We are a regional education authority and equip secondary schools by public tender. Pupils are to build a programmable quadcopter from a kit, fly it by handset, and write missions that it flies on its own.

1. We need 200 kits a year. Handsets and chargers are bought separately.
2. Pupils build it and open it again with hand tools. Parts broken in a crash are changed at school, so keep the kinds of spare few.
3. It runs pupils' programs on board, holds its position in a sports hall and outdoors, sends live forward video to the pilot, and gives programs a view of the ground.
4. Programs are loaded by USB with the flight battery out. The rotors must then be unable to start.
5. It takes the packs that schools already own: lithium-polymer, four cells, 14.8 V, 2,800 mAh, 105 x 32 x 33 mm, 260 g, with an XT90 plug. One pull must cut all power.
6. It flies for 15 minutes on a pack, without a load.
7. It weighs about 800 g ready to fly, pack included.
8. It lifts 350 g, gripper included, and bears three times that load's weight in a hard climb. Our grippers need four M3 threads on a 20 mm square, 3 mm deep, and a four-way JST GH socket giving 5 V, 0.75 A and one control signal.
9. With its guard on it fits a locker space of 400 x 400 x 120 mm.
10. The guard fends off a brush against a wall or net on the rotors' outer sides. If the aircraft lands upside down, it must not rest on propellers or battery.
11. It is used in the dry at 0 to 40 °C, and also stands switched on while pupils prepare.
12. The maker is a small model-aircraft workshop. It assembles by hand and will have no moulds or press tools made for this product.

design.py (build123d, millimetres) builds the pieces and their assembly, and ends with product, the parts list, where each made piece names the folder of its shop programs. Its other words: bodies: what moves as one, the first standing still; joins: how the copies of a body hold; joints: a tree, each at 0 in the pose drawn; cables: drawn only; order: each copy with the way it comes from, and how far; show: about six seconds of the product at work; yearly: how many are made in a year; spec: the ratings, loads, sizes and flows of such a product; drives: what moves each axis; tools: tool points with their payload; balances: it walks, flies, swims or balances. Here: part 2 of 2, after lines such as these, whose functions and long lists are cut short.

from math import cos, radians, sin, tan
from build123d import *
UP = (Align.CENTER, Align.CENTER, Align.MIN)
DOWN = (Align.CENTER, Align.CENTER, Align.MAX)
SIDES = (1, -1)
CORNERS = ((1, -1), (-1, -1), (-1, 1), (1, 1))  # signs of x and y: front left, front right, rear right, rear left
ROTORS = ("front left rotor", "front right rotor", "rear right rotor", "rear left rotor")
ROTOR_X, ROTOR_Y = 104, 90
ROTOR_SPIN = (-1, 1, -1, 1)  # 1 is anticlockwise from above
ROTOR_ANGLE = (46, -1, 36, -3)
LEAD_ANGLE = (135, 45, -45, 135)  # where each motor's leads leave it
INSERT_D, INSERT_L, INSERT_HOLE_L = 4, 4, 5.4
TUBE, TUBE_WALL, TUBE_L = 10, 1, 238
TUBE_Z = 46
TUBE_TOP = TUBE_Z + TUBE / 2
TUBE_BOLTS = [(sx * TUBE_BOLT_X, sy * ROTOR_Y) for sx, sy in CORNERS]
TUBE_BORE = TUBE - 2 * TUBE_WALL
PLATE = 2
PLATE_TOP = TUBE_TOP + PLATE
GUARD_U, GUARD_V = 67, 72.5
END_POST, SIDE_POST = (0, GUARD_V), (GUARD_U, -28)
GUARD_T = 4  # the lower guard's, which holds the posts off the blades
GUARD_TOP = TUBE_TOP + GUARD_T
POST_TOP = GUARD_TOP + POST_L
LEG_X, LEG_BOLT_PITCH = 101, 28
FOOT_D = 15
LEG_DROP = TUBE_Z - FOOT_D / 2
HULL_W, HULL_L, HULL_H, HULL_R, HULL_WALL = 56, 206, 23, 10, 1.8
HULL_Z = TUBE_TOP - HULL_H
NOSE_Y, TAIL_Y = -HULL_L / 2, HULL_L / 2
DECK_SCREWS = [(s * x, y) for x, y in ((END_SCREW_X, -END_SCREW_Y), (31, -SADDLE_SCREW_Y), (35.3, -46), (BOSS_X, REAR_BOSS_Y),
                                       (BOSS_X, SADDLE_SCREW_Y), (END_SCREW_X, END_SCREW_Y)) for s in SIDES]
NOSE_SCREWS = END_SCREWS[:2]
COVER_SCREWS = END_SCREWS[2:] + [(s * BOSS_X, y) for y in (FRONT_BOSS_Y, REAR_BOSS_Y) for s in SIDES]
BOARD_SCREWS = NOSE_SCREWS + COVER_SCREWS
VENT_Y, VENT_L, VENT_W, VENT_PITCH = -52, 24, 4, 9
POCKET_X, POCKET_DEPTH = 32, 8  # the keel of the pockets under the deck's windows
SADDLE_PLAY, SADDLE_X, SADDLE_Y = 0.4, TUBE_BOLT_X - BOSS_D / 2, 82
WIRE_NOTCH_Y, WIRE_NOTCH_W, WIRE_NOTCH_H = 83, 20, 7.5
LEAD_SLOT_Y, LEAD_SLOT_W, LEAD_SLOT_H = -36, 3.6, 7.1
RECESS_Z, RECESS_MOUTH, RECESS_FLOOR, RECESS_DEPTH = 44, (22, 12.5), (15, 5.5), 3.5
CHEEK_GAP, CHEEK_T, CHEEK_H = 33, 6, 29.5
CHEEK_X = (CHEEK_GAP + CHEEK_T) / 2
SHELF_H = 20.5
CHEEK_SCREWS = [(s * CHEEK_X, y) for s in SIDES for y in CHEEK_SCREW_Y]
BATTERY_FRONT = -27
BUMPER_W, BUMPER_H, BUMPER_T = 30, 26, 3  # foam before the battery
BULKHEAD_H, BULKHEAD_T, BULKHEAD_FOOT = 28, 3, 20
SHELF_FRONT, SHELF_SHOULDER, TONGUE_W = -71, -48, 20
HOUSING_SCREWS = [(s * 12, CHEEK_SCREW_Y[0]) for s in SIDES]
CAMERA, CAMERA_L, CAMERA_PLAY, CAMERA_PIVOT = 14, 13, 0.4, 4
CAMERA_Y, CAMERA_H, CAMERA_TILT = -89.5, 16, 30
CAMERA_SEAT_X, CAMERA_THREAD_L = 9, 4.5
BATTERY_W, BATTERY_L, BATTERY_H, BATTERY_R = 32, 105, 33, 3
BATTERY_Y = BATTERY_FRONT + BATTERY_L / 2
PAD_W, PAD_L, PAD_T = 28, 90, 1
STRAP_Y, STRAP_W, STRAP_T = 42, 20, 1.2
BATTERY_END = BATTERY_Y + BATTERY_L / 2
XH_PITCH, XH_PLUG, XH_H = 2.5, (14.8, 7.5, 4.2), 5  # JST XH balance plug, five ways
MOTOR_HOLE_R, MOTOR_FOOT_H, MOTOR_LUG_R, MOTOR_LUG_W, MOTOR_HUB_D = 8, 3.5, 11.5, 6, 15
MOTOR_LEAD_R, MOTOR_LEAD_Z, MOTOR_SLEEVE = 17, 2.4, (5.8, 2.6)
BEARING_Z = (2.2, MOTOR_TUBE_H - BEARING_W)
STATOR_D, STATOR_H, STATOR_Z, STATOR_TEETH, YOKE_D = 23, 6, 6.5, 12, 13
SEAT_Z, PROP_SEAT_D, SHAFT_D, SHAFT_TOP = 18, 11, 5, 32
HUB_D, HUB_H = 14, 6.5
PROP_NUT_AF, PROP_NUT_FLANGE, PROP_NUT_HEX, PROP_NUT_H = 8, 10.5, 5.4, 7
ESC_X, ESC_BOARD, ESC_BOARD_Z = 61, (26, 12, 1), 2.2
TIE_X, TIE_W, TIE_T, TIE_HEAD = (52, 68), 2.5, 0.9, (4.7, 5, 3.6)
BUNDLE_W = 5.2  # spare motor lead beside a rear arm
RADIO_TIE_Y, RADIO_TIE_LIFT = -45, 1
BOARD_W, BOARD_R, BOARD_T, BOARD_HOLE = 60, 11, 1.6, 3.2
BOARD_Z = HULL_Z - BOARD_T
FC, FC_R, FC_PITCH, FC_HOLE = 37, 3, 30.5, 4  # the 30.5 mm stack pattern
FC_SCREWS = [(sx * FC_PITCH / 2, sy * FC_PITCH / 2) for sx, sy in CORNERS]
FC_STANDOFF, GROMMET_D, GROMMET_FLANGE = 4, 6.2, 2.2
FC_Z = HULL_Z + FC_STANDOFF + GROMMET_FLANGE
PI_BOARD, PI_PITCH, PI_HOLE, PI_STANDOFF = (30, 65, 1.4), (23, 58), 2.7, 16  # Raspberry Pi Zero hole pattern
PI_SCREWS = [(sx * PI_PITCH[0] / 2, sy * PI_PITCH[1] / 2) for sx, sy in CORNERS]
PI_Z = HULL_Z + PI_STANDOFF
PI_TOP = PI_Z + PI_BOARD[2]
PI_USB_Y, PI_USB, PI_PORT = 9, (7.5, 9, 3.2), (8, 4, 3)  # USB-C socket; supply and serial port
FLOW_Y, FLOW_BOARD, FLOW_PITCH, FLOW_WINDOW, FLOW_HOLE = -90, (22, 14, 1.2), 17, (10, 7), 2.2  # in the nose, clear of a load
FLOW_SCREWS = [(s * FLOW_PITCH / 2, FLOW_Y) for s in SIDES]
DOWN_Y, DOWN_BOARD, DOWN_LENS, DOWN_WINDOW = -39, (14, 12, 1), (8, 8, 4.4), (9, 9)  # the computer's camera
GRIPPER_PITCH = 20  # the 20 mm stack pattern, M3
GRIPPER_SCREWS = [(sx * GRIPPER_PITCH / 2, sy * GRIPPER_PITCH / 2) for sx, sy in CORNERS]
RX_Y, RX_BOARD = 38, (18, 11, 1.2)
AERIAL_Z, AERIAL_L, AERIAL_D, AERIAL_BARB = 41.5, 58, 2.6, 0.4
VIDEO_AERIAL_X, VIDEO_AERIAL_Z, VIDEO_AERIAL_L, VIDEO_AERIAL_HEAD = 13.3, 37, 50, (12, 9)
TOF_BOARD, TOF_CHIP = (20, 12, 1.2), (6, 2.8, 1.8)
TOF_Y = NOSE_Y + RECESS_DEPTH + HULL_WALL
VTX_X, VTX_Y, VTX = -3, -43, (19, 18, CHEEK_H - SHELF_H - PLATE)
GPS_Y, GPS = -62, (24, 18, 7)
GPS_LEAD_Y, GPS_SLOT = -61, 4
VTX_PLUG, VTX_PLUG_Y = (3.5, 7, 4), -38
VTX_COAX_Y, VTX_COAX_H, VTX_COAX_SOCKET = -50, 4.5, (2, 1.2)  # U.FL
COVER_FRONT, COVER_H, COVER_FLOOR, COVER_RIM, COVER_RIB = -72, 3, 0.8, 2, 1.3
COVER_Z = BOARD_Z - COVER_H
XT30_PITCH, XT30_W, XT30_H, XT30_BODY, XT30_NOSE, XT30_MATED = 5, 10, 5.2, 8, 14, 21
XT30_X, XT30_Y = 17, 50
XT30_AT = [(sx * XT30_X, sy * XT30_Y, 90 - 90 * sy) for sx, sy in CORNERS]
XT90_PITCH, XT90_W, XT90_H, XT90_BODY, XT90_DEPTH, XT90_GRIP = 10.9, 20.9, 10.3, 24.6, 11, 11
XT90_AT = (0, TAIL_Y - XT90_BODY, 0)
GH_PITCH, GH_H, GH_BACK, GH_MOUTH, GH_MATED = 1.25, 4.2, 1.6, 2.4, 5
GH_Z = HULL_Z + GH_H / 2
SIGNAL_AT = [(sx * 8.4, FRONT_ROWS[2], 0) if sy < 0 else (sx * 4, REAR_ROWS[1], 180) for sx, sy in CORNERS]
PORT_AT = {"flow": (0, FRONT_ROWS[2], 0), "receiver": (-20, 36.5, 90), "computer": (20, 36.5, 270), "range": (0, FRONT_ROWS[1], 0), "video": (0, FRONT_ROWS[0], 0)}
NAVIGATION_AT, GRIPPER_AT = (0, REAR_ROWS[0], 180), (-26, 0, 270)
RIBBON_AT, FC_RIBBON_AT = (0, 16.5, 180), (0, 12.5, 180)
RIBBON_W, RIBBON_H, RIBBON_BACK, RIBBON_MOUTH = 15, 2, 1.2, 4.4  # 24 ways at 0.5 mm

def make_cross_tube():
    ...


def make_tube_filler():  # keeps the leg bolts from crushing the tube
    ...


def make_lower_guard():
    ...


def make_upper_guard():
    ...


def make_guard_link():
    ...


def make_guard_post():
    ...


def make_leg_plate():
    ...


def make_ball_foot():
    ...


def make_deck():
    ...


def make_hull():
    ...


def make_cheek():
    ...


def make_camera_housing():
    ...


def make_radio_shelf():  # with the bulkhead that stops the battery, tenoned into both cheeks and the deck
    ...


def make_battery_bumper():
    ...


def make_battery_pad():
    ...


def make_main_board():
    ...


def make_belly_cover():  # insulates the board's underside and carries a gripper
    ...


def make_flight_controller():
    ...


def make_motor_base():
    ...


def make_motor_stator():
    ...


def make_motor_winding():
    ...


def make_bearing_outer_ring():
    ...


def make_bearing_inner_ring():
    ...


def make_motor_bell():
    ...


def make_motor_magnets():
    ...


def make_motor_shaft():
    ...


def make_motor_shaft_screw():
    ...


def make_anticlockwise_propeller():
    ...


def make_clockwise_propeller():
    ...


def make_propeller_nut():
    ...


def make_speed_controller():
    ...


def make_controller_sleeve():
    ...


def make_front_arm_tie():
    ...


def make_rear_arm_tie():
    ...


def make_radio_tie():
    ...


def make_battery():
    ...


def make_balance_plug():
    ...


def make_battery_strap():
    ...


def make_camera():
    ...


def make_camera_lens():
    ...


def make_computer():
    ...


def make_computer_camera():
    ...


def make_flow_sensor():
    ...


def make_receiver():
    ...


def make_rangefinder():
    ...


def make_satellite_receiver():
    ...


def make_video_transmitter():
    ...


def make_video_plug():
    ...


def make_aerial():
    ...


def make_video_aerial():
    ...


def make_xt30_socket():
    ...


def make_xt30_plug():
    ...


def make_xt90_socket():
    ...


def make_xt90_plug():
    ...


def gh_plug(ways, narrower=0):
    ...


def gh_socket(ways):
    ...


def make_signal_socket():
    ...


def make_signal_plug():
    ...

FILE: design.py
def make_port_socket():
    return gh_socket(4)


def make_port_plug():
    return gh_plug(4)


def make_navigation_socket():
    return gh_socket(6)


def make_navigation_plug():
    return gh_plug(6)


def make_ribbon_socket():
    with BuildPart() as socket:
        with Locations((0, RIBBON_BACK)):
            Box(RIBBON_W, RIBBON_BACK + RIBBON_MOUTH, RIBBON_H, align=(Align.CENTER, Align.MAX, Align.MIN))
    return socket.part


# Bought: fasteners

def pan_screw(d, length, head_d, head_h, point=0):
    """ISO 7045, or with a point a tapping screw."""
    with BuildPart() as screw:
        Cylinder(head_d / 2, head_h, align=UP)
        fillet(screw.edges().group_by(Axis.Z)[-1], 0.55 * head_h)
        Cylinder(d / 2, length - point, align=DOWN)
        if point:
            with Locations((0, 0, point - length)):
                Cone(d / 10, d / 2, point, align=DOWN)
        with Locations((0, 0, head_h)):
            Box(d, d / 4, head_h / 2, align=DOWN, mode=Mode.SUBTRACT)
            Box(d / 4, d, head_h / 2, align=DOWN, mode=Mode.SUBTRACT)
    return screw.part


def button_screw(length):
    """ISO 7380 M3."""
    with BuildPart() as screw:
        with BuildSketch(Plane.XZ):
            with BuildLine():
                Polyline((1.25, 1.65), (0, 1.65), (0, -length), (1.5, -length), (1.5, 0), (2.85, 0), (2.85, 0.25))
                RadiusArc((2.85, 0.25), (1.25, 1.65), -3)
            make_face()
        revolve()
        with BuildSketch(Plane.XY.offset(1.65)):
            RegularPolygon(1, 6, major_radius=False)
        extrude(amount=-1, mode=Mode.SUBTRACT)
    return screw.part


def hexagon(d, across_flats, height, collar=0):
    """A nut or standoff; with a collar, a nylon-insert nut."""
    with BuildPart() as nut:
        with BuildSketch():
            RegularPolygon(across_flats / 2, 6, major_radius=False)
        extrude(amount=height)
        if collar:
            Cylinder(across_flats / 2 - 0.15, height + collar, align=UP)
            fillet(nut.edges().group_by(Axis.Z)[-1], 0.4 * collar)
        Hole(d / 2)
    return nut.part


def heat_set_insert(length):
    with BuildPart() as insert:
        Cylinder(INSERT_D / 2, length, align=DOWN)
        Hole(1.5)
    return insert.part


def make_grommet():
    with BuildPart() as grommet:
        with Locations((0, 0, -GROMMET_FLANGE), (0, 0, BOARD_T)):
            Cylinder(GROMMET_D / 2, GROMMET_FLANGE, align=UP)
        fillet(grommet.edges().filter_by(GeomType.CIRCLE), 0.4)
        Cylinder(FC_HOLE / 2, BOARD_T, align=UP)
        Hole(1.5)
    return grommet.part


# Places

OVER = Rot(180, 0, 0)
MOTORS = [Pos(sx * ROTOR_X, sy * ROTOR_Y, GUARD_TOP) * Rot(0, 0, lead - 45) for (sx, sy), lead in zip(CORNERS, LEAD_ANGLE)]
BELLS = [Pos(sx * ROTOR_X, sy * ROTOR_Y, GUARD_TOP) * Rot(0, 0, angle + 45) for (sx, sy), angle in zip(CORNERS, ROTOR_ANGLE)]
PROPELLERS = [Pos(sx * ROTOR_X, sy * ROTOR_Y, GUARD_TOP + SEAT_Z) * Rot(0, 0, angle) for (sx, sy), angle in zip(CORNERS, ROTOR_ANGLE)]
CONTROLLERS = [Pos(sx * ESC_X, sy * ROTOR_Y, TUBE_TOP) * Rot(0, 0, 90 - 90 * sx) for sx, sy in CORNERS]
END_POSTS, SIDE_POSTS = ([(sx * (ROTOR_X + u), sy * (ROTOR_Y + v)) for sx, sy in CORNERS] for u, v in (END_POST, SIDE_POST))
LEG_BOLTS = [(sx * (LEG_X + u), sy, TUBE_Z + w) for sx, sy in CORNERS for u, w in ((-LEG_BOLT_PITCH / 2, 0), (LEG_BOLT_PITCH / 2, 0), (0, -LEG_DROP))]
LEG_HALF = TUBE / 2 + PLATE
CAMERA_AT = Pos(0, CAMERA_Y, PLATE_TOP + CAMERA_H) * Rot(-CAMERA_TILT, 0, 0)
SHELF_TOP = PLATE_TOP + SHELF_H + PLATE
BATTERY_Z = PLATE_TOP + PAD_T


def guard_at(sx, sy, z, thickness=PLATE):
    """One guard plate serves every corner, turned or turned over."""
    return Location(Plane((sx * ROTOR_X, sy * ROTOR_Y, z + thickness * (sx != sy)), x_dir=(sx, 0, 0), z_dir=(0, 0, sx * sy)))


def leg_at(sx, y):
    return Location(Plane((sx * LEG_X, y + sx * PLATE / 2, TUBE_Z), x_dir=(sx, 0, 0), z_dir=(0, -sx, 0)))


def on_board(x, y, turn, z=HULL_Z):
    return Pos(x, y, z) * Rot(0, 0, turn)


def aft(turn):
    """The +y of something that is turned about z by right angles."""
    return Vector(-round(sin(radians(turn))), round(cos(radians(turn))), 0)


def copies(piece, places):
    return [place * piece for place in places]


if __name__ == "__main__":
    assembly = Compound(children=[
        Pos(0, 0, TUBE_TOP) * make_deck(),  # Deck-1
        *copies(make_cross_tube(), [Pos(0, -s * ROTOR_Y, TUBE_Z) for s in SIDES]),  # Cross tube
        *copies(button_screw(5), [Pos(x, y, TUBE_Z - TUBE_BORE / 2) for x, y in TUBE_BOLTS]),  # Tube bolt
        *copies(make_tube_filler(), [Pos(sx * LEG_X, sy * ROTOR_Y, TUBE_Z) * Rot(90, 0, 0) for sx, sy in CORNERS]),  # Tube filler
        Pos(0, 0, HULL_Z) * make_hull(),  # Hull-1
        *copies(heat_set_insert(INSERT_L), [Pos(x, y, TUBE_TOP) for x, y in DECK_SCREWS] + [Pos(x, y, TUBE_TOP - TUBE) for x, y in TUBE_BOLTS]),  # Insert
        *copies(heat_set_insert(INSERT_L), [Pos(x, y, HULL_Z) * OVER for x, y in BOARD_SCREWS]),  # Insert
        *copies(button_screw(6), [Pos(x, y, PLATE_TOP) for x, y in DECK_SCREWS]),  # Deck screw
        *copies(make_cheek(), [Location(Plane.YZ.offset(s * CHEEK_X).shift_origin((s * CHEEK_X, 0, PLATE_TOP))) for s in SIDES]),  # Cheek
        Pos(0, 0, PLATE_TOP) * make_camera_housing(),  # Camera housing-1
        *copies(pan_screw(2.2, 9.5, 4.2, 1.8, 1.8), [Pos(x, y, TUBE_TOP) * OVER for x, y in HOUSING_SCREWS + CHEEK_SCREWS]),  # Canopy screw
        CAMERA_AT * make_camera(),  # Camera-1
        CAMERA_AT * make_camera_lens(),  # Camera lens-1
        *copies(pan_screw(2, 6, 4, 1.6), [CAMERA_AT * Pos(s * CAMERA_SEAT_X, CAMERA_PIVOT, 0) * Rot(0, 90 * s, 0) for s in SIDES]),  # Camera screw
        Pos(0, 0, PLATE_TOP) * make_radio_shelf(),  # Radio shelf-1
        Pos(0, BATTERY_FRONT, PLATE_TOP + BULKHEAD_H - BUMPER_H / 2) * Rot(90, 0, 0) * make_battery_bumper(),  # Battery bumper-1
        Pos(VTX_X, VTX_Y, SHELF_TOP) * make_video_transmitter(),  # Video transmitter-1
        *copies(make_video_plug(), [Pos(VTX_X + s * VTX[0] / 2, VTX_PLUG_Y, SHELF_TOP + VTX_PLUG[2]) * Rot(0, 0, 90 + 90 * s) for s in SIDES]),  # Video plug
        Pos(0, GPS_Y, SHELF_TOP) * make_satellite_receiver(),  # Satellite receiver-1
        Pos(0, RADIO_TIE_Y, SHELF_TOP - PLATE) * make_radio_tie(),  # Radio tie-1
        Pos(0, BATTERY_Y, PLATE_TOP) * make_battery_pad(),  # Battery pad-1
        Pos(0, BATTERY_Y, BATTERY_Z) * make_battery(),  # Battery-1
        Pos(0, BATTERY_END, BATTERY_Z + XH_H) * make_balance_plug(),  # Balance plug-1
        Pos(0, STRAP_Y, TUBE_TOP) * make_battery_strap(),  # Battery strap-1
        *copies(make_lower_guard(), [guard_at(sx, sy, TUBE_TOP, GUARD_T) for sx, sy in CORNERS]),  # Lower guard
        *copies(make_upper_guard(), [guard_at(sx, sy, POST_TOP) for sx, sy in CORNERS]),  # Upper guard
        *copies(make_guard_link(), [Pos(s * (ROTOR_X + GUARD_U), 0, z) * Rot(0, 0, 90 - 90 * s) for z in (TUBE_TOP - PLATE, POST_TOP + PLATE) for s in SIDES]),  # Guard link
        *copies(make_guard_post(), [Pos(x, y, GUARD_TOP) for x, y in END_POSTS + SIDE_POSTS]),  # Guard post
        *copies(pan_screw(2.9, 13, 5.5, 2.4, 2.3), [Pos(x, y, TUBE_TOP) * OVER for x, y in END_POSTS] + [Pos(x, y, TUBE_TOP - PLATE) * OVER for x, y in SIDE_POSTS]),  # Post screw
        *copies(pan_screw(2.9, 13, 5.5, 2.4, 2.3), [Pos(x, y, POST_TOP + PLATE) for x, y in END_POSTS] + [Pos(x, y, POST_TOP + 2 * PLATE) for x, y in SIDE_POSTS]),  # Post screw
        *copies(make_leg_plate(), [leg_at(sx, sy * ROTOR_Y + s * (TUBE + PLATE) / 2) for s in SIDES for sx, sy in CORNERS]),  # Leg plate
        *copies(make_ball_foot(), [Pos(sx * LEG_X, sy * ROTOR_Y, FOOT_D / 2) * Rot(90, 0, 0) for sx, sy in CORNERS]),  # Ball foot
        *copies(pan_screw(3, 20, 5.6, 2.4), [Pos(x, sy * (ROTOR_Y + LEG_HALF), z) * Rot(-90 * sy, 0, 0) for x, sy, z in LEG_BOLTS]),  # Leg bolt
        *copies(hexagon(3, 5.5, 2.4, 1.6), [Pos(x, sy * (ROTOR_Y - LEG_HALF), z) * Rot(90 * sy, 0, 0) for x, sy, z in LEG_BOLTS]),  # Leg nut
        *copies(make_motor_base(), MOTORS),  # Motor base
        *copies(make_motor_stator(), MOTORS),  # Motor stator
        *copies(make_motor_winding(), MOTORS),  # Motor winding
        *copies(make_bearing_outer_ring(), [at * Pos(0, 0, z) for z in BEARING_Z for at in MOTORS]),  # Motor bearing outer ring
        *copies(make_bearing_inner_ring(), [at * Pos(0, 0, z) for z in BEARING_Z for at in BELLS]),  # Motor bearing inner ring
        *copies(make_motor_bell(), BELLS),  # Motor bell
        *copies(make_motor_magnets(), BELLS),  # Motor magnets
        *copies(make_motor_shaft(), BELLS),  # Motor shaft
        *copies(make_motor_shaft_screw(), BELLS),  # Motor shaft screw
        *copies(button_screw(8), [Pos(sx * ROTOR_X + s * MOTOR_HOLE_R, sy * ROTOR_Y, TUBE_TOP - TUBE_WALL) * OVER for s in SIDES for sx, sy in CORNERS]),  # Motor screw
        *copies(make_clockwise_propeller(), PROPELLERS[0::2]),  # Clockwise propeller
        *copies(make_anticlockwise_propeller(), PROPELLERS[1::2]),  # Anticlockwise propeller
        *copies(make_propeller_nut(), [at * Pos(0, 0, HUB_H) for at in PROPELLERS]),  # Propeller nut
        *copies(make_speed_controller(), CONTROLLERS),  # Speed controller
        *copies(make_controller_sleeve(), CONTROLLERS),  # Controller sleeve
        *copies(make_front_arm_tie(), [Pos(s * x, -ROTOR_Y, TUBE_TOP) for s in SIDES for x in TIE_X]),  # Front arm tie
        *copies(make_rear_arm_tie(), [Pos(s * x, ROTOR_Y, TUBE_TOP) for s in SIDES for x in TIE_X]),  # Rear arm tie
        Pos(0, 0, BOARD_Z) * make_main_board(),  # Main board-1
        *copies(button_screw(6), [Pos(x, y, BOARD_Z) * OVER for x, y in NOSE_SCREWS]),  # Board screw
        Pos(0, 0, COVER_Z) * make_belly_cover(),  # Belly cover-1
        *copies(heat_set_insert(COVER_H), [Pos(x, y, BOARD_Z) for x, y in GRIPPER_SCREWS]),  # Gripper insert
        *copies(button_screw(8), [Pos(x, y, COVER_Z) * OVER for x, y in COVER_SCREWS]),  # Cover screw
        Pos(0, 0, FC_Z) * make_flight_controller(),  # Flight controller-1
        *copies(button_screw(16), [Pos(x, y, BOARD_Z) * OVER for x, y in FC_SCREWS]),  # Stack screw
        *copies(hexagon(3, 5.5, FC_STANDOFF), [Pos(x, y, HULL_Z) for x, y in FC_SCREWS]),  # Stack standoff
        *copies(make_grommet(), [Pos(x, y, FC_Z) for x, y in FC_SCREWS]),  # Grommet
        *copies(hexagon(3, 5.5, 2.4, 1.6), [Pos(x, y, FC_Z + BOARD_T + GROMMET_FLANGE) for x, y in FC_SCREWS]),  # Stack nut
        Pos(0, 0, PI_Z) * make_computer(),  # Computer-1
        Pos(0, DOWN_Y, HULL_Z) * make_computer_camera(),  # Computer camera-1
        *copies(hexagon(2.5, 5, PI_STANDOFF), [Pos(x, y, HULL_Z) for x, y in PI_SCREWS]),  # Computer standoff
        *copies(pan_screw(2.5, 6, 5, 2.1), [Pos(x, y, BOARD_Z) * OVER for x, y in PI_SCREWS] + [Pos(x, y, PI_TOP) for x, y in PI_SCREWS]),  # Computer screw
        Pos(0, FLOW_Y, HULL_Z) * make_flow_sensor(),  # Flow sensor-1
        *copies(pan_screw(2, 6, 4, 1.6), [Pos(x, y, BOARD_Z) * OVER for x, y in FLOW_SCREWS]),  # Sensor screw
        *copies(hexagon(2, 4, 1.6, 0.6), [Pos(x, y, HULL_Z + FLOW_BOARD[2]) for x, y in FLOW_SCREWS]),  # Sensor nut
        Pos(0, RX_Y, HULL_Z) * make_receiver(),  # Receiver-1
        Pos(0, TAIL_Y, AERIAL_Z) * make_aerial(),  # Aerial-1
        Pos(VIDEO_AERIAL_X, TAIL_Y, VIDEO_AERIAL_Z) * make_video_aerial(),  # Video aerial-1
        Pos(0, TOF_Y, RECESS_Z) * Rot(-90, 0, 0) * make_rangefinder(),  # Rangefinder-1
        on_board(*XT90_AT) * make_xt90_socket(),  # Battery socket-1
        on_board(*XT90_AT) * make_xt90_plug(),  # Battery plug-1
        *copies(make_xt30_socket(), [on_board(*at) for at in XT30_AT]),  # Power socket
        *copies(make_xt30_plug(), [on_board(*at) for at in XT30_AT]),  # Power plug
        *copies(make_signal_socket(), [on_board(*at) for at in SIGNAL_AT]),  # Signal socket
        *copies(make_signal_plug(), [on_board(*at) for at in SIGNAL_AT]),  # Signal plug
        *copies(make_port_socket(), [on_board(*at) for at in (*PORT_AT.values(), GRIPPER_AT)]),  # Port socket
        *copies(make_port_plug(), [on_board(*at) for at in PORT_AT.values()]),  # Port plug
        on_board(*NAVIGATION_AT) * make_navigation_socket(),  # Navigation socket-1
        on_board(*NAVIGATION_AT) * make_navigation_plug(),  # Navigation plug-1
        *copies(make_ribbon_socket(), [on_board(*RIBBON_AT), on_board(*FC_RIBBON_AT, FC_Z + BOARD_T)]),  # Ribbon socket
    ])


# Wiring

def lead(d, finish, *points, ease=5):
    """A cable along straight runs between points; each corner is rounded as widely as its runs allow, up to ease diameters."""
    points = [Vector(p) for p in points]
    runs = [b - a for a, b in zip(points, points[1:])]
    ways = [run.normalized() for run in runs]
    bends = [0, *[tan(radians(a.get_angle(b)) / 2) for a, b in zip(ways, ways[1:])], 0]
    room = [run.length / max(a + b, 1e-6) for run, a, b in zip(runs, bends, bends[1:])]
    through = [(points[0], ways[0])]
    for k in range(1, len(runs)):
        cut = bends[k] * min(room[k - 1], room[k], ease * d)
        through += [(points[k] - ways[k - 1] * cut, ways[k - 1]), (points[k] + ways[k] * cut, ways[k])]
    through.append((points[-1], ways[-1]))
    kept = [b for a, b in zip([None] + through, through) if a is None or (b[0] - a[0]).length > 0.3]
    kept[-1] = through[-1]
    return {"d": d, "finish": finish, "through": [["frame", [round(v, 2) for v in at], [round(v, 3) for v in way]] for at, way in kept]}


RED, BLACK, YELLOW, TEAL = "#d8322a rubber", "black rubber", "#e6c21e rubber", "#12a394 rubber"
BATTERY_WIRE, POWER_WIRE, PHASE_WIRE, SIGNAL_WIRE, HARNESS = 4, 2.2, 1.6, 0.9, 1.5  # 12, 18, 20 and 28 AWG; four cores in a sleeve
ESC_IN, ESC_OUT = ESC_X - ESC_BOARD[0] / 2, ESC_X + ESC_BOARD[0] / 2
ESC_Z = TUBE_TOP + ESC_BOARD_Z + ESC_BOARD[2] + 0.5
LOOP_X, LOOP_Y, LOOP_Z = 17.2, 76, 45.5  # spare length, so that the deck lifts 65 mm with its leads plugged in
SIGNAL_OUT = {-1: 83, 1: 74.6}  # where the front and rear signal pairs cross to their notches
COAX, COAX_Z = 1.1, 48


def controller_leads(k):
    """Supply and signal of one speed controller: over the tube's inner edge, down beside the hull and in through its notch."""
    sx, sy = CORNERS[k]
    drop, low, plug = (38 if sy < 0 else 35.5), HULL_Z + XT30_H / 2, XT30_Y + XT30_MATED
    leads = []

    def at(*points):
        return [(sx * x, sy * v, z) for x, v, z in points]

    for finish, pin, n in ((RED, sx * sy, 0), (BLACK, -sx * sy, 1)):
        x, v, out = XT30_X + pin * XT30_PITCH / 2, ROTOR_Y + 2.5 - 4.2 * n, drop + 2.3 * n
        inward = (ROTOR_Y - 2.5 if sy < 0 else WIRE_NOTCH_Y - 2) + 2.5 * (pin < 0)
        leads.append(lead(POWER_WIRE, finish, *at((ESC_IN + 2, v, ESC_Z), (out + 1, v, ESC_Z), (out, v - 15.5 - 3.5 * n, ESC_Z + 0.5),
                                                  (out, inward - 3, low), (x, inward, low), (x, plug, low))))
    for n, finish in enumerate((YELLOW, BLACK)[::sx]):  # yellow is the socket's way 1 on either side
        v, out, back = ROTOR_Y - n, SIGNAL_OUT[sy] + (0.5 - n) * GH_PITCH, abs(SIGNAL_AT[k][1]) + GH_MATED
        x, over = abs(SIGNAL_AT[k][0]) + (n - 0.5) * GH_PITCH, low + 2.6
        way = [(ESC_IN, v, ESC_Z + 1), (drop + 3, v, ESC_Z + 1.2), (drop + 0.5, min(out + 4, 80), ESC_Z + 3), (drop + 0.5, out, over)]
        leads.append(lead(SIGNAL_WIRE, finish, *at(*way, (x + 4, out, over), (x, out, over - 1), (x, back + 2, GH_Z), (x, back, GH_Z)), ease=10))
    return leads


def phase_leads(k):
    """A motor's three leads: straight to the controller in front, with their spare length looped beside the tube at the rear."""
    sx, sy = CORNERS[k]
    leads = []
    for n in (-1, 0, 1):
        start, out = ((MOTORS[k] * Rot(0, 0, 45) * Pos(r, 1.7 * n * sx * (1 if k != 2 else -1), MOTOR_LEAD_Z)).position for r in (MOTOR_LEAD_R, MOTOR_LEAD_R + (8.5 if sy < 0 else 4)))
        end_y = sy * ROTOR_Y - 2.4 * n
        if sy < 0:
            way = [(sx * (ESC_OUT + 6), end_y, ESC_Z)]
        else:
            y = ROTOR_Y - TUBE / 2 - BUNDLE_W / 2 + 1.65 * n
            low, high = TUBE_TOP - TUBE + 1, TUBE_TOP + 1.5
            under = [(83, ROTOR_Y + 13 - n, TUBE_TOP - 3), (79 + 1.7 * n, ROTOR_Y + 9, low - 5), (79 + 1.7 * n, y, low - 4), (72, y, low)] if k == 3 else [(79 + n, y - 3, TUBE_TOP), (72, y, low)]
            way = [(sx * x, v, z) for x, v, z in (*under, (43 + n, y, low), (43 + n, y, high), (72, y, high), (86 + n, end_y - 11.5 - n, high + 6.5 + n), (86 + n, end_y + 1, ESC_Z + 4.5 + n), (ESC_OUT + 4, end_y, ESC_Z))]
        leads.append(lead(PHASE_WIRE, BLACK, start, out, *way, (sx * ESC_OUT, end_y, ESC_Z)))
    return leads


def port(at, ahead=0):
    """The back of a socket's plug, or a point ahead of it."""
    return (on_board(*at) * Pos(0, -GH_MATED - ahead, GH_H / 2)).position


def port_cores(name, *way):
    """Supply, two signals and ground, side by side from a port's plug."""
    across = aft(PORT_AT[name][2] - 90) * GH_PITCH
    return [lead(SIGNAL_WIRE, finish, *[Vector(at) + across * (pin - 1.5) for at in (port(PORT_AT[name]), *way)], ease=8)
            for pin, finish in enumerate((RED, YELLOW, TEAL, BLACK))]


def shelf_lead(s, socket, *start):
    """From a radio down between the cheeks, out by an arch, through the deck's window, and round a loop to its port."""
    over, far, above = PLATE_TOP + 1.7, s * LOOP_Y, port(socket, 4.5)
    way = ((11, LEAD_SLOT_Y, over), (POCKET_X, LEAD_SLOT_Y, over), (POCKET_X, LEAD_SLOT_Y, LOOP_Z), (LOOP_X, LEAD_SLOT_Y, LOOP_Z),
           (LOOP_X, far, LOOP_Z), (0, far, LOOP_Z), (0, above.Y, LOOP_Z))
    return lead(HARNESS, TEAL, *start, (*start[-1][:2], over + 4), *[(s * x, y, z) for x, y, z in way], above, port(socket))


def range_lead():
    z, rise = RECESS_Z - TOF_BOARD[1] / 2 + 1, port(PORT_AT["range"], 4)
    return port_cores("range", rise, (0, rise.Y, z), (0, TOF_Y + TOF_BOARD[2], z))


def computer_lead():
    z, rise = PI_TOP + PI_PORT[2] / 2, port(PORT_AT["computer"], 4.5)
    return lead(HARNESS, BLACK, port(PORT_AT["computer"]), rise, (rise.X, rise.Y + 1, z), (0, rise.Y + 1, z), (0, PI_BOARD[1] / 2, z))


def control_coax():
    start, under = (0, RX_Y + 4.2, HULL_Z + RX_BOARD[2] + 1.6), TUBE_TOP - TUBE - COAX
    return lead(COAX, BLACK, start, (0, start[1], under), (-7, XT30_Y, under), (-7, LOOP_Y, under), (0, SADDLE_Y + 3, under),
                (0, ROTOR_Y + TUBE / 2 + 0.5, under), (0, TAIL_Y - 2 * HULL_WALL, AERIAL_Z))


def video_coax():
    """From the transmitter down through a vent, round a loop, and aft under the rear tube to its aerial."""
    x, y, z = VTX_X + VTX[0] / 2 + VTX_COAX_SOCKET[1], VTX_COAX_Y, SHELF_TOP + VTX_COAX_H
    return lead(COAX, BLACK, (x, y, z), (x + 4, y, z), (x + 4, y, PLATE_TOP + 12), (VENT_PITCH, y, PLATE_TOP + 4), (VENT_PITCH, y, COAX_Z - 1),
                (VENT_PITCH, 4 - LOOP_Y, COAX_Z), (LOOP_X, 4 - LOOP_Y, COAX_Z), (LOOP_X, XT30_Y, COAX_Z), (VIDEO_AERIAL_X, XT30_Y + 11, COAX_Z - 1),
                (VIDEO_AERIAL_X, LOOP_Y, VIDEO_AERIAL_Z), (VIDEO_AERIAL_X, TAIL_Y - 2 * HULL_WALL, VIDEO_AERIAL_Z))


def camera_lead(finish, n):
    start, out = ((CAMERA_AT * Pos(n - 1, CAMERA_L + ahead, 0)).position for ahead in (0, 3))
    x = CHEEK_GAP / 2 - 3.2 + n
    return lead(SIGNAL_WIRE, finish, start, out, (n - 1, -65 - n, out.Z), (x, -65 - n, out.Z), (x, -58, SHELF_TOP + 2),
                *[(v, VTX_PLUG_Y - 1 + n, SHELF_TOP + VTX_PLUG[2]) for v in (x, VTX_X + VTX[0] / 2 + VTX_PLUG[0])], ease=8)


def battery_lead(finish, s):
    x, low, high, back = s * XT90_PITCH / 2, HULL_Z + XT90_H / 2, BATTERY_Z + BATTERY_H / 2, TAIL_Y + XT90_GRIP
    return lead(BATTERY_WIRE, finish, (x, BATTERY_END, high), (x, back + 14, high), (x, back + 14, low), (x, back, low))


def balance_lead(way):
    x, low, back = (way - 2) * XH_PITCH, BATTERY_Z + XH_H, BATTERY_END + XH_PLUG[1]
    return lead(SIGNAL_WIRE, RED if way == 4 else BLACK, (x, BATTERY_END, low + 7), (x, back + 10, low + 7), (x, back + 10, low), (x, back, low))


VIDEO_LEAD = (VTX_X - (VTX[0] + VTX_PLUG[0]) / 2, VTX_PLUG_Y - VTX_PLUG[1] / 2, SHELF_TOP + VTX_PLUG[2])
RIBBON_Y = (RIBBON_AT[1] + RIBBON_MOUTH, FC_RIBBON_AT[1] + RIBBON_MOUTH)
RIBBON_Z = (HULL_Z + RIBBON_H / 2, FC_Z + BOARD_T + RIBBON_H / 2)


def names(piece, first, last=None):
    return [f"{piece}-{k}" for k in range(first, (last or first) + 1)]


def each(piece, corner, count):
    """The copies of a piece that belong to one corner, where they are listed four at a time."""
    return [f"{piece}-{corner + 1 + 4 * k}" for k in range(count)]


def stator_copies(k):
    return [f"Motor {part}-{k + 1}" for part in ("base", "stator", "winding")] + each("Motor bearing outer ring", k, 2)


def bell_copies(k):
    return [f"Motor {part}-{k + 1}" for part in ("bell", "magnets", "shaft", "shaft screw")] + each("Motor bearing inner ring", k, 2)


def propeller_copy(k):
    return f"{'Anticlockwise' if ROTOR_SPIN[k] > 0 else 'Clockwise'} propeller-{k // 2 + 1}"


def put(things, way=None, travel=30, **more):
    return {"put": things, **({"from": list(way), "travel": travel} if way else {}), **more}


def port_plug(name):
    return f"Port plug-{list(PORT_AT).index(name) + 1}"


def plug_in(plug, at):
    return put([plug], path=[list(aft(at[2]) * -3.6), [0, 0, 30]])


def thread(d, pitch, start, end, male=False):
    return {"male": male, "d": d, "pitch": pitch, "from": list(start), "to": list(end)}


def made(folder, material, finish):
    return {"folder": folder, "material": material, "finish": finish}


def unit(name, material, finish, grams, **more):
    return {"bought": name, "material": material, "finish": finish, "grams": grams, **more}


ABOVE, BELOW = (0, 0, 1), (0, 0, -1)
CARBON = "phenolic laminate"
FROSTED, PRINTED = "frosted clear", "#1b1b1e plastic"
MOTOR = "brushless outrunner motor 2306, 2400 KV, 14.8 V 30 A, shaft 5"
ESC = "brushless speed controller 30 A, 14.8 V, DShot, in clear sleeve"
FPV_CAMERA = "video camera 14 x 14, 5 V 0.6 W"
TRANSMITTER = "video transmitter 5.8 GHz, 5 V 2 W, self-adhesive, with U.FL socket and two plugs"
PACK = "lithium-polymer flight pack, 4 cells, 14.8 V 2800 mAh, 30 C, 60 C for 10 s, with balance lead"
TIE = "cable tie 2.5 x 100, nylon, 80 N"
TOP_INSERTS, INSERTS = len(DECK_SCREWS + TUBE_BOLTS), len(DECK_SCREWS + TUBE_BOLTS + BOARD_SCREWS)
BOARD_SOCKETS = ["Battery socket-1", "Ribbon socket-1", "Navigation socket-1", *names("Power socket", 1, 4), *names("Signal socket", 1, 4), *names("Port socket", 1, 6)]

product = {
    "name": "Programmable educational quadcopter kit",
    "yearly": 200,
    "pieces": {
        "Deck": made("deck", CARBON, "#232325 plastic"),
        "Radio shelf": made("radio_shelf", "ASA", PRINTED),  # bears the video transmitter's heat
        "Cross tube": made("cross_tube", "aluminium 6063-T6", "aluminium"),
        "Hull": made("hull", "PETG", PRINTED),
        "Cheek": made("cheek", "PETG", PRINTED),
        "Camera housing": made("camera_housing", "PETG", PRINTED),
        "Belly cover": made("belly_cover", "PETG", PRINTED),
        "Tube filler": made("tube_filler", "PETG", PRINTED),
        "Guard post": made("guard_post", "PA6", "black plastic"),
        "Lower guard": made("lower_guard", "PC", FROSTED),
        "Upper guard": made("upper_guard", "PC", FROSTED),
        "Guard link": made("guard_link", "PC", FROSTED),
        "Leg plate": made("leg_plate", "PC", FROSTED),
        "Ball foot": made("ball_foot", "PA6", "#e8dccb plastic"),
        "Battery pad": made("battery_pad", "rubber EPDM", "black rubber"),
        "Battery bumper": made("battery_bumper", "foam", "black rubber"),
        "Main board": made("main_board", "FR4", "#c9b56e plastic"),
        "Flight controller": made("flight_controller", "FR4", "green plastic"),
        "Motor base": unit(MOTOR, "aluminium 7075", "#3d3b39 paint", 3.4, threads=[
            thread(3, 0.5, (x, y, 0), (x, y, MOTOR_FOOT_H)) for x, y in ((MOTOR_HOLE_R, 0), (0, MOTOR_HOLE_R), (-MOTOR_HOLE_R, 0), (0, -MOTOR_HOLE_R))]),
        "Motor stator": unit(MOTOR, "silicon steel", "#2f4a3a paint", 6.5),
        "Motor winding": unit(MOTOR, "copper", "copper", 5),
        "Motor bearing outer ring": unit(MOTOR, "bearing steel", "steel", 0.7),
        "Motor bearing inner ring": unit(MOTOR, "bearing steel", "steel", 0.3),
        "Motor bell": unit(MOTOR, "aluminium and steel", "#4a4744 paint", 6),
        "Motor magnets": unit(MOTOR, "neodymium", "steel", 5),
        "Motor shaft": unit(MOTOR, "steel", "steel", 2.8, threads=[thread(SHAFT_D, 0.8, (0, 0, SEAT_Z + HUB_H - 2), (0, 0, SHAFT_TOP), True)]),
        "Motor shaft screw": unit(MOTOR, "steel", "steel", 0.3),
        "Clockwise propeller": unit("three-blade propeller 5 x 3.5, clockwise, bore 5", "PC", "#ee2a1c plastic", 3.8),
        "Anticlockwise propeller": unit("three-blade propeller 5 x 3.5, anticlockwise, bore 5", "PC", "#ee2a1c plastic", 3.8),
        "Propeller nut": unit("flanged nylon-insert lock nut M5", "steel", "zinc steel", 1.6, threads=[thread(SHAFT_D, 0.8, (0, 0, 0), (0, 0, PROP_NUT_H))]),
        "Speed controller": unit(ESC, "FR4", "#3a3436 plastic", 6.5),
        "Controller sleeve": unit(ESC, "PVC", "clear", 0.5),
        "Battery": unit(PACK, "lithium polymer", "#7d8085 plastic", 260),
        "Balance plug": unit(PACK, "PA6", "#eeeadc plastic", 0.5),
        "Battery strap": unit("hook-and-loop battery strap 20 x 200 with buckle", "fabric", "#e3283c fabric", 4, flexible=True),
        "Camera": unit(FPV_CAMERA, "ABS", "black plastic", 3.5, threads=[
            thread(2, 0.4, (s * CAMERA / 2, CAMERA_PIVOT, 0), (s * (CAMERA / 2 - CAMERA_THREAD_L), CAMERA_PIVOT, 0)) for s in SIDES]),
        "Camera lens": unit(FPV_CAMERA, "glass", "#26303c plastic", 0.5),
        "Video transmitter": unit(TRANSMITTER, "aluminium", "#4b4846 paint", 5),
        "Video plug": unit(TRANSMITTER, "PA6", "#eeeadc plastic", 0.2),

        "Satellite receiver": unit("satellite navigation receiver with I2C compass, 5 V 0.2 W, sleeved, self-adhesive", "ceramic", "#2b2a2a plastic", 7),
        "Computer": unit("single-board computer 65 x 30 with 16 GB flash and USB-C, 5 V 3 W", "FR4", "#1f7a46 plastic", 10),
        "Computer camera": unit("camera module 5 MP with CSI ribbon, self-adhesive", "FR4", "#24242c plastic", 1),
        "Flow sensor": unit("optical flow and height sensor, 5 V 0.2 W", "FR4", "#203a6e plastic", 2),
        "Rangefinder": unit("laser rangefinder board, 5 V 0.1 W, self-adhesive", "FR4", "#24242c plastic", 1),
        "Receiver": unit("radio control receiver 2.4 GHz, 5 V 0.5 W, self-adhesive", "FR4", "#203a6e plastic", 1),
        "Aerial": unit("dipole aerial 2.4 GHz with push-in stem", "rubber", "black rubber", 1),
        "Video aerial": unit("circularly polarised aerial 5.8 GHz with push-in stem and U.FL lead", "rubber", "black rubber", 2),
        "Battery socket": unit("XT90PW-M board socket, 90 A, 120 A peak", "PA6", "#f0b818 plastic", 8),
        "Battery plug": unit("XT90-F plug, 90 A, 120 A peak", "PA6", "#f0b818 plastic", 7),
        "Power socket": unit("XT30PW-F board socket, 15 A, 30 A peak", "PA6", "#f0b818 plastic", 1.2),
        "Power plug": unit("XT30U-M plug, 15 A, 30 A peak", "PA6", "#f0b818 plastic", 0.9),
        "Signal socket": unit("JST GH board socket, 2 ways", "PA6", "#eeeadc plastic", 0.15),
        "Signal plug": unit("JST GH plug, 2 ways", "PA6", "#eeeadc plastic", 0.05),
        "Port socket": unit("JST GH board socket, 4 ways", "PA6", "#eeeadc plastic", 0.2),
        "Port plug": unit("JST GH plug, 4 ways", "PA6", "#eeeadc plastic", 0.1),
        "Navigation socket": unit("JST GH board socket, 6 ways", "PA6", "#eeeadc plastic", 0.25),
        "Navigation plug": unit("JST GH plug, 6 ways", "PA6", "#eeeadc plastic", 0.15),
        "Ribbon socket": unit("FH12 ribbon socket, 24 ways", "PA6", "#d8cdb0 plastic", 0.3),
        "Front arm tie": unit(TIE, "pa66", "black plastic", 0.2, flexible=True),
        "Rear arm tie": unit(TIE, "pa66", "black plastic", 0.2, flexible=True),
        "Radio tie": unit("cable tie 2.5 x 160, nylon, 80 N", "pa66", "black plastic", 0.3, flexible=True),
        "Grommet": unit("damping grommet M3 for a 4 mm hole", "silicone", "#e6c21e rubber", 0.15),
        "Stack standoff": unit("hexagon standoff M3 x 4, female-female, nylon", "PA6", "white plastic", 0.1, threads=[thread(3, 0.5, (0, 0, 0), (0, 0, FC_STANDOFF))]),
        "Computer standoff": unit("hexagon standoff M2.5 x 16, female-female, aluminium", "aluminium 6061", "aluminium", 0.7, threads=[
            thread(2.5, 0.45, (0, 0, z), (0, 0, PI_STANDOFF / 2)) for z in (0, PI_STANDOFF)]),
        "Insert": {"bought": "INSERT M3x4"},
        "Gripper insert": {"bought": "INSERT M3x3"},
        "Tube bolt": {"bought": "ISO7380 M3x5", "finish": "zinc steel"},
        "Deck screw": {"bought": "ISO7380 M3x6", "finish": "zinc steel"},
        "Board screw": {"bought": "ISO7380 M3x6", "finish": "zinc steel"},
        "Cover screw": {"bought": "ISO7380 M3x8", "finish": "zinc steel"},
        "Motor screw": {"bought": "ISO7380 M3x8", "finish": "zinc steel"},
        "Stack screw": {"bought": "ISO7380 M3x16", "finish": "zinc steel"},
        "Leg bolt": {"bought": "ISO7045 M3x20"},
        "Computer screw": {"bought": "ISO7045 M2.5x6"},
        "Camera screw": {"bought": "ISO7045 M2x6"},
        "Sensor screw": {"bought": "ISO7045 M2x6"},
        "Post screw": {"bought": "TAPPING 2.9x13"},
        "Canopy screw": {"bought": "TAPPING 2.2x9.5"},
        "Leg nut": {"bought": "ISO10511 M3"},
        "Stack nut": {"bought": "ISO10511 M3"},
        "Sensor nut": {"bought": "ISO10511 M2"},
    },
    "bodies": {"frame": ["Deck-1"], **{name: [*bell_copies(k), propeller_copy(k), f"Propeller nut-{k + 1}"] for k, name in enumerate(ROTORS)}},
    "joins": [
        *[[insert, "Hull-1", "press"] for insert in names("Insert", 1, INSERTS)],  # knurled and melted in
        *[[insert, "Belly cover-1", "press"] for insert in names("Gripper insert", 1, 4)],
        *[[socket, "Main board-1", "solder"] for socket in BOARD_SOCKETS],
        ["Ribbon socket-2", "Flight controller-1", "solder"],
        # XT plugs hold by their sprung contacts and GH plugs by a latch
        *[[f"{kind} plug-{k + 1}", f"{kind} socket-{k + 1}", "press"] for kind, count in (("Battery", 1), ("Power", 4), ("Signal", 4), ("Port", 5), ("Navigation", 1)) for k in range(count)],
        ["Aerial-1", "Hull-1", "snap"],
        ["Video aerial-1", "Hull-1", "snap"],
        # Each glued piece sticks by its own double-sided tape
        ["Rangefinder-1", "Hull-1", "glue"],
        ["Receiver-1", "Main board-1", "glue"],
        ["Satellite receiver-1", "Radio shelf-1", "glue"],
        ["Computer camera-1", "Main board-1", "glue"],
        ["Battery pad-1", "Deck-1", "glue"],
        ["Battery bumper-1", "Radio shelf-1", "glue"],
        ["Video transmitter-1", "Radio shelf-1", "glue"],
        ["Battery strap-1", "Battery-1", "tie"],  # drawn tight through its buckle and closed by hook and loop
        *[[f"{end} arm tie-{2 * (sx < 0) + n}", f"Controller sleeve-{k + 1}", "tie"]
          for k, ((sx, sy), end) in enumerate(zip(CORNERS, ("Front", "Front", "Rear", "Rear"))) for n in (1, 2)],
    ],
    "joints": [{"name": name, "type": "hinge", "on": "frame", "moves": name, "at": [sx * ROTOR_X, sy * ROTOR_Y, GUARD_TOP + STATOR_Z], "axis": [0, 0, spin]}
               for name, (sx, sy), spin in zip(ROTORS, CORNERS, ROTOR_SPIN)],
    # 2400 KV is 0.004 N m an ampere: 15 A rated, 30 A peak; 27,000 rpm under its propeller
    "drives": [{"joint": name, "by": [f"Motor stator-{k + 1}", f"Motor magnets-{k + 1}"], "rated": 0.06, "peak": 0.12, "speed": 27000 * 6, "brake": False}
               for k, name in enumerate(ROTORS)],
    "tools": [{"on": "Belly cover-1", "at": [0, 0, COVER_Z], "payload_kg": 0.35}],  # a gripper screws to the four inserts and plugs in at the hull's side
    "balances": True,
    # Rails
    #   ARM1..4  VBAT behind a 30 A fuse each, for one speed controller: 19 A at full power, 30 A peak
    #   +5V      2 A from the main board's AP63205, behind a 1 A fuse: flight controller, receiver, flow sensor and rangefinder, 0.3 A, all inside the hull
    #   AUX      5 V 3 A from the main board's TPS5430, behind a 2 A fuse; a resettable fuse for each port: computer, video and
    #            gripper 1.1 A each, satellite receiver 0.2 A; a transistor that only the battery turns on keeps the computer's USB supply out of it;
    #            another, driven by the flight controller, feeds the video port only while the rotors turn
    #   +3V3     0.6 A from the flight controller's AP2112K: processor, gyroscope and barometer
    # Loads and signals
    #   each motor: its 30 A speed controller, by three 20 AWG leads; no encoder and no brake
    #   each speed controller: its arm's rail by 18 AWG and XT30; DShot from a timer of the flight controller by a two-way JST GH lead
    #   flight controller: supply, voltage and current readings and all signals by the 24-way ribbon, whose contacts lie on opposite faces
    #   receiver, computer, flow sensor and video transmitter: a serial port each; rangefinder: I2C; four-way JST GH leads
    #   satellite receiver: a serial port, and I2C for its compass, by a six-way JST GH lead
    #   gripper: AUX and a timer output at a four-way JST GH socket in the hull's side
    #   camera: 5 V and video by three wires to the video transmitter; computer camera: CSI ribbon to the computer
    #   receiver and video transmitter: a coaxial lead each to an aerial on the tail
    # Start: the flight controller turns no rotor until it is armed from the handset, whatever a program asks
    # Stop: the handset's kill switch ends the DShot signals, and loss of its link makes the aircraft land; the XT90 plug cuts every rail
    # Battery: it has no cut-off of its own; the flight controller reads its voltage and lands at 3.5 V a cell; it is charged off the aircraft
    "cables": [
        battery_lead(RED, 1), battery_lead(BLACK, -1), *[balance_lead(way) for way in range(5)],
        *[cable for k in range(4) for cable in controller_leads(k) + phase_leads(k)],
        *[camera_lead(finish, n) for n, finish in enumerate((RED, YELLOW, BLACK))],
        shelf_lead(-1, PORT_AT["video"], VIDEO_LEAD, (VIDEO_LEAD[0], SHELF_SHOULDER - 5, VIDEO_LEAD[2])),
        shelf_lead(1, NAVIGATION_AT, (0, GPS_LEAD_Y, SHELF_TOP)),
        *range_lead(), computer_lead(), control_coax(), video_coax(),
        *port_cores("flow", (0, FLOW_Y + FLOW_BOARD[1] / 2, GH_Z)),
        *port_cores("receiver", (-RX_BOARD[0] / 2, PORT_AT["receiver"][1], GH_Z)),
        lead(0.3, "white plastic", (0, RIBBON_Y[0], RIBBON_Z[0]), *[(0, RIBBON_Y[0] + 6, z) for z in RIBBON_Z], (0, RIBBON_Y[1], RIBBON_Z[1]), ease=20),
        lead(0.3, "white plastic", (0, -PI_BOARD[1] / 2, PI_TOP + 0.6), (0, DOWN_Y, PI_TOP + 0.6), (0, DOWN_Y, HULL_Z + DOWN_BOARD[2] + 2), ease=20),
    ],
    "order": [
        put(["Hull-1"]),
        put(names("Insert", 1, TOP_INSERTS), ABOVE, 20),
        put(names("Insert", TOP_INSERTS + 1, INSERTS), BELOW, 10),
        put(["Rangefinder-1"], path=[[0, 10, 0], [0, 0, 30]]),
        put(["Aerial-1", "Video aerial-1"], (0, 1, 0), 10),
        {"group": "flight controller", "steps": [
            put(["Flight controller-1"]),
            put(["Ribbon socket-2"], ABOVE, 10),
            put(names("Grommet", 1, 4), ABOVE, 10)]},
        {"group": "boards", "steps": [
            put(["Main board-1"]),
            put(BOARD_SOCKETS, ABOVE, 15),
            *[plug_in(port_plug(name), PORT_AT[name]) for name in ("flow", "receiver", "computer")],
            put(["Flow sensor-1", "Receiver-1", "Computer camera-1"], ABOVE, 15),
            put(names("Sensor screw", 1, 2) + names("Stack screw", 1, 4) + names("Computer screw", 1, 4), BELOW, 25),
            put(names("Sensor nut", 1, 2), ABOVE, 15),
            put(names("Stack standoff", 1, 4), ABOVE, 25),
            put(["@flight controller"], ABOVE, 25),
            put(names("Stack nut", 1, 4), ABOVE, 15),
            put(names("Computer standoff", 1, 4), ABOVE, 25),
            put(["Computer-1"], ABOVE, 15),
            put(names("Computer screw", 5, 8), ABOVE, 15)]},
        put(["@boards"], BELOW, 50),
        put(names("Board screw", 1, len(NOSE_SCREWS)), BELOW),
        {"group": "belly", "steps": [put(["Belly cover-1"]), put(names("Gripper insert", 1, 4), ABOVE, 10)]},
        put(["@belly"], BELOW),
        put(names("Cover screw", 1, len(COVER_SCREWS)), BELOW),
        plug_in(port_plug("range"), PORT_AT["range"]),
        put(names("Cross tube", 1, 2), ABOVE),
        put(names("Tube bolt", 1, 4), ABOVE),
        put(names("Lower guard", 1, 4), ABOVE),
        *[put(stator_copies(k) + bell_copies(k), ABOVE, 40) for k in range(4)],
        put(names("Motor screw", 1, 8), BELOW),
        *[put(names("Tube filler", k + 1), (sx, 0, 0), 40) for k, (sx, sy) in enumerate(CORNERS)],
        put(names("Leg plate", 1, 8), BELOW, 50),
        put(names("Ball foot", 1, 4), BELOW),
        *[step for first, way in ((1, -1), (7, 1)) for step in (put(names("Leg bolt", first, first + 5), (0, way, 0)), put(names("Leg nut", first, first + 5), (0, -way, 0), 10))],
        *[put([f"Speed controller-{k}", f"Controller sleeve-{k}"], ABOVE) for k in range(1, 5)],
        put(names("Front arm tie", 1, 4) + names("Rear arm tie", 1, 4), in_place="tied"),
        # The controllers' plugs come in through the hull's notches, and are pushed home from above in the open bays
        *[put(names("Signal plug", k + 1), path=[[0, sy * 3.6, 0], [0, 0, 1.5], [0, sy * ahead, 0], [sx * 10, 0, 0], [0, sy * beside, 0], [sx * 30, 0, 0]])
          for k, (sx, sy) in enumerate(CORNERS) for ahead, beside in [(2.4, 3.5) if sy < 0 else (6, 15)]],
        *[put(names("Power plug", k + 1), path=[[0, sy * 7, 0], [0, 0, 1.6], [0, sy * 11, 0], [sx * 30, 0, 0]]) for k, (sx, sy) in enumerate(CORNERS)],
        {"group": "camera", "steps": [
            put(["Camera housing-1"]),
            put(["Camera-1", "Camera lens-1"], (0, -cos(radians(CAMERA_TILT)), sin(radians(CAMERA_TILT)))),
            *[put(names("Camera screw", k + 1), (s, 0, 0), 20) for k, s in enumerate(SIDES)]]},
        {"group": "deck", "steps": [
            put(["Deck-1"]),
            put(["Battery pad-1"], ABOVE),
            put(["Battery strap-1"], in_place="threaded"),  # it lies open until the battery is in
            put(["@camera"], ABOVE),
            put(["Radio shelf-1"], ABOVE),
            put(["Battery bumper-1"], (0, 1, 0), 10),
            *[put(names("Cheek", k + 1), (s, 0, 0)) for k, s in enumerate(SIDES)],
            put(names("Canopy screw", 1, 6), BELOW),
            put(["Video transmitter-1", *names("Video plug", 1, 2)], ABOVE),
            put(["Satellite receiver-1"], ABOVE),
            put(["Radio tie-1"], in_place="tied")]},
        # The deck is held beside the hull while its radios' two leads are plugged in; then it closes the hull as a lid
        plug_in(port_plug("video"), PORT_AT["video"]),
        plug_in("Navigation plug-1", NAVIGATION_AT),
        put(["@deck"], ABOVE, 40),
        put(names("Deck screw", 1, len(DECK_SCREWS)), ABOVE, 40),
        put(names("Guard link", 1, 2), BELOW),
        put(names("Guard post", 1, 8), ABOVE),
        put(names("Post screw", 1, 8), BELOW),
        put([propeller_copy(k) for k in range(4)], ABOVE),
        put(names("Propeller nut", 1, 4), ABOVE),
        put(names("Upper guard", 1, 4), ABOVE),
        put(names("Guard link", 3, 4), ABOVE),
        put(names("Post screw", 9, 16), ABOVE),
        put(["Battery-1", "Balance plug-1"], ABOVE, 50),
        put(["Battery plug-1"], (0, 1, 0), 20),
    ],
    "show": [
        {"move": dict(zip(ROTORS, (240, 240, 240, 240))), "seconds": 1.5},
        {"move": dict(zip(ROTORS, (1320, 1320, 1320, 1320))), "seconds": 1.5, "steady": True},
        {"move": dict(zip(ROTORS, (2760, 2040, 2760, 2040))), "seconds": 1.5, "steady": True},
        {"move": dict(zip(ROTORS, (4320, 3600, 4320, 3600))), "seconds": 1.5, "steady": True},
    ],
    "spec": {"grams": 800, "size": [352, 335, 102], "volts": 14.8, "run_hours": 0.25,
             "mates": [["Belly cover-1", f"holes {GRIPPER_PITCH}"]],
             "loads": [{"on": "Belly cover-1", "newtons": 10, "way": [0, 0, -1], "at": [0, 0, COVER_Z]}]},  # the payload in a 3 g pull-up
}
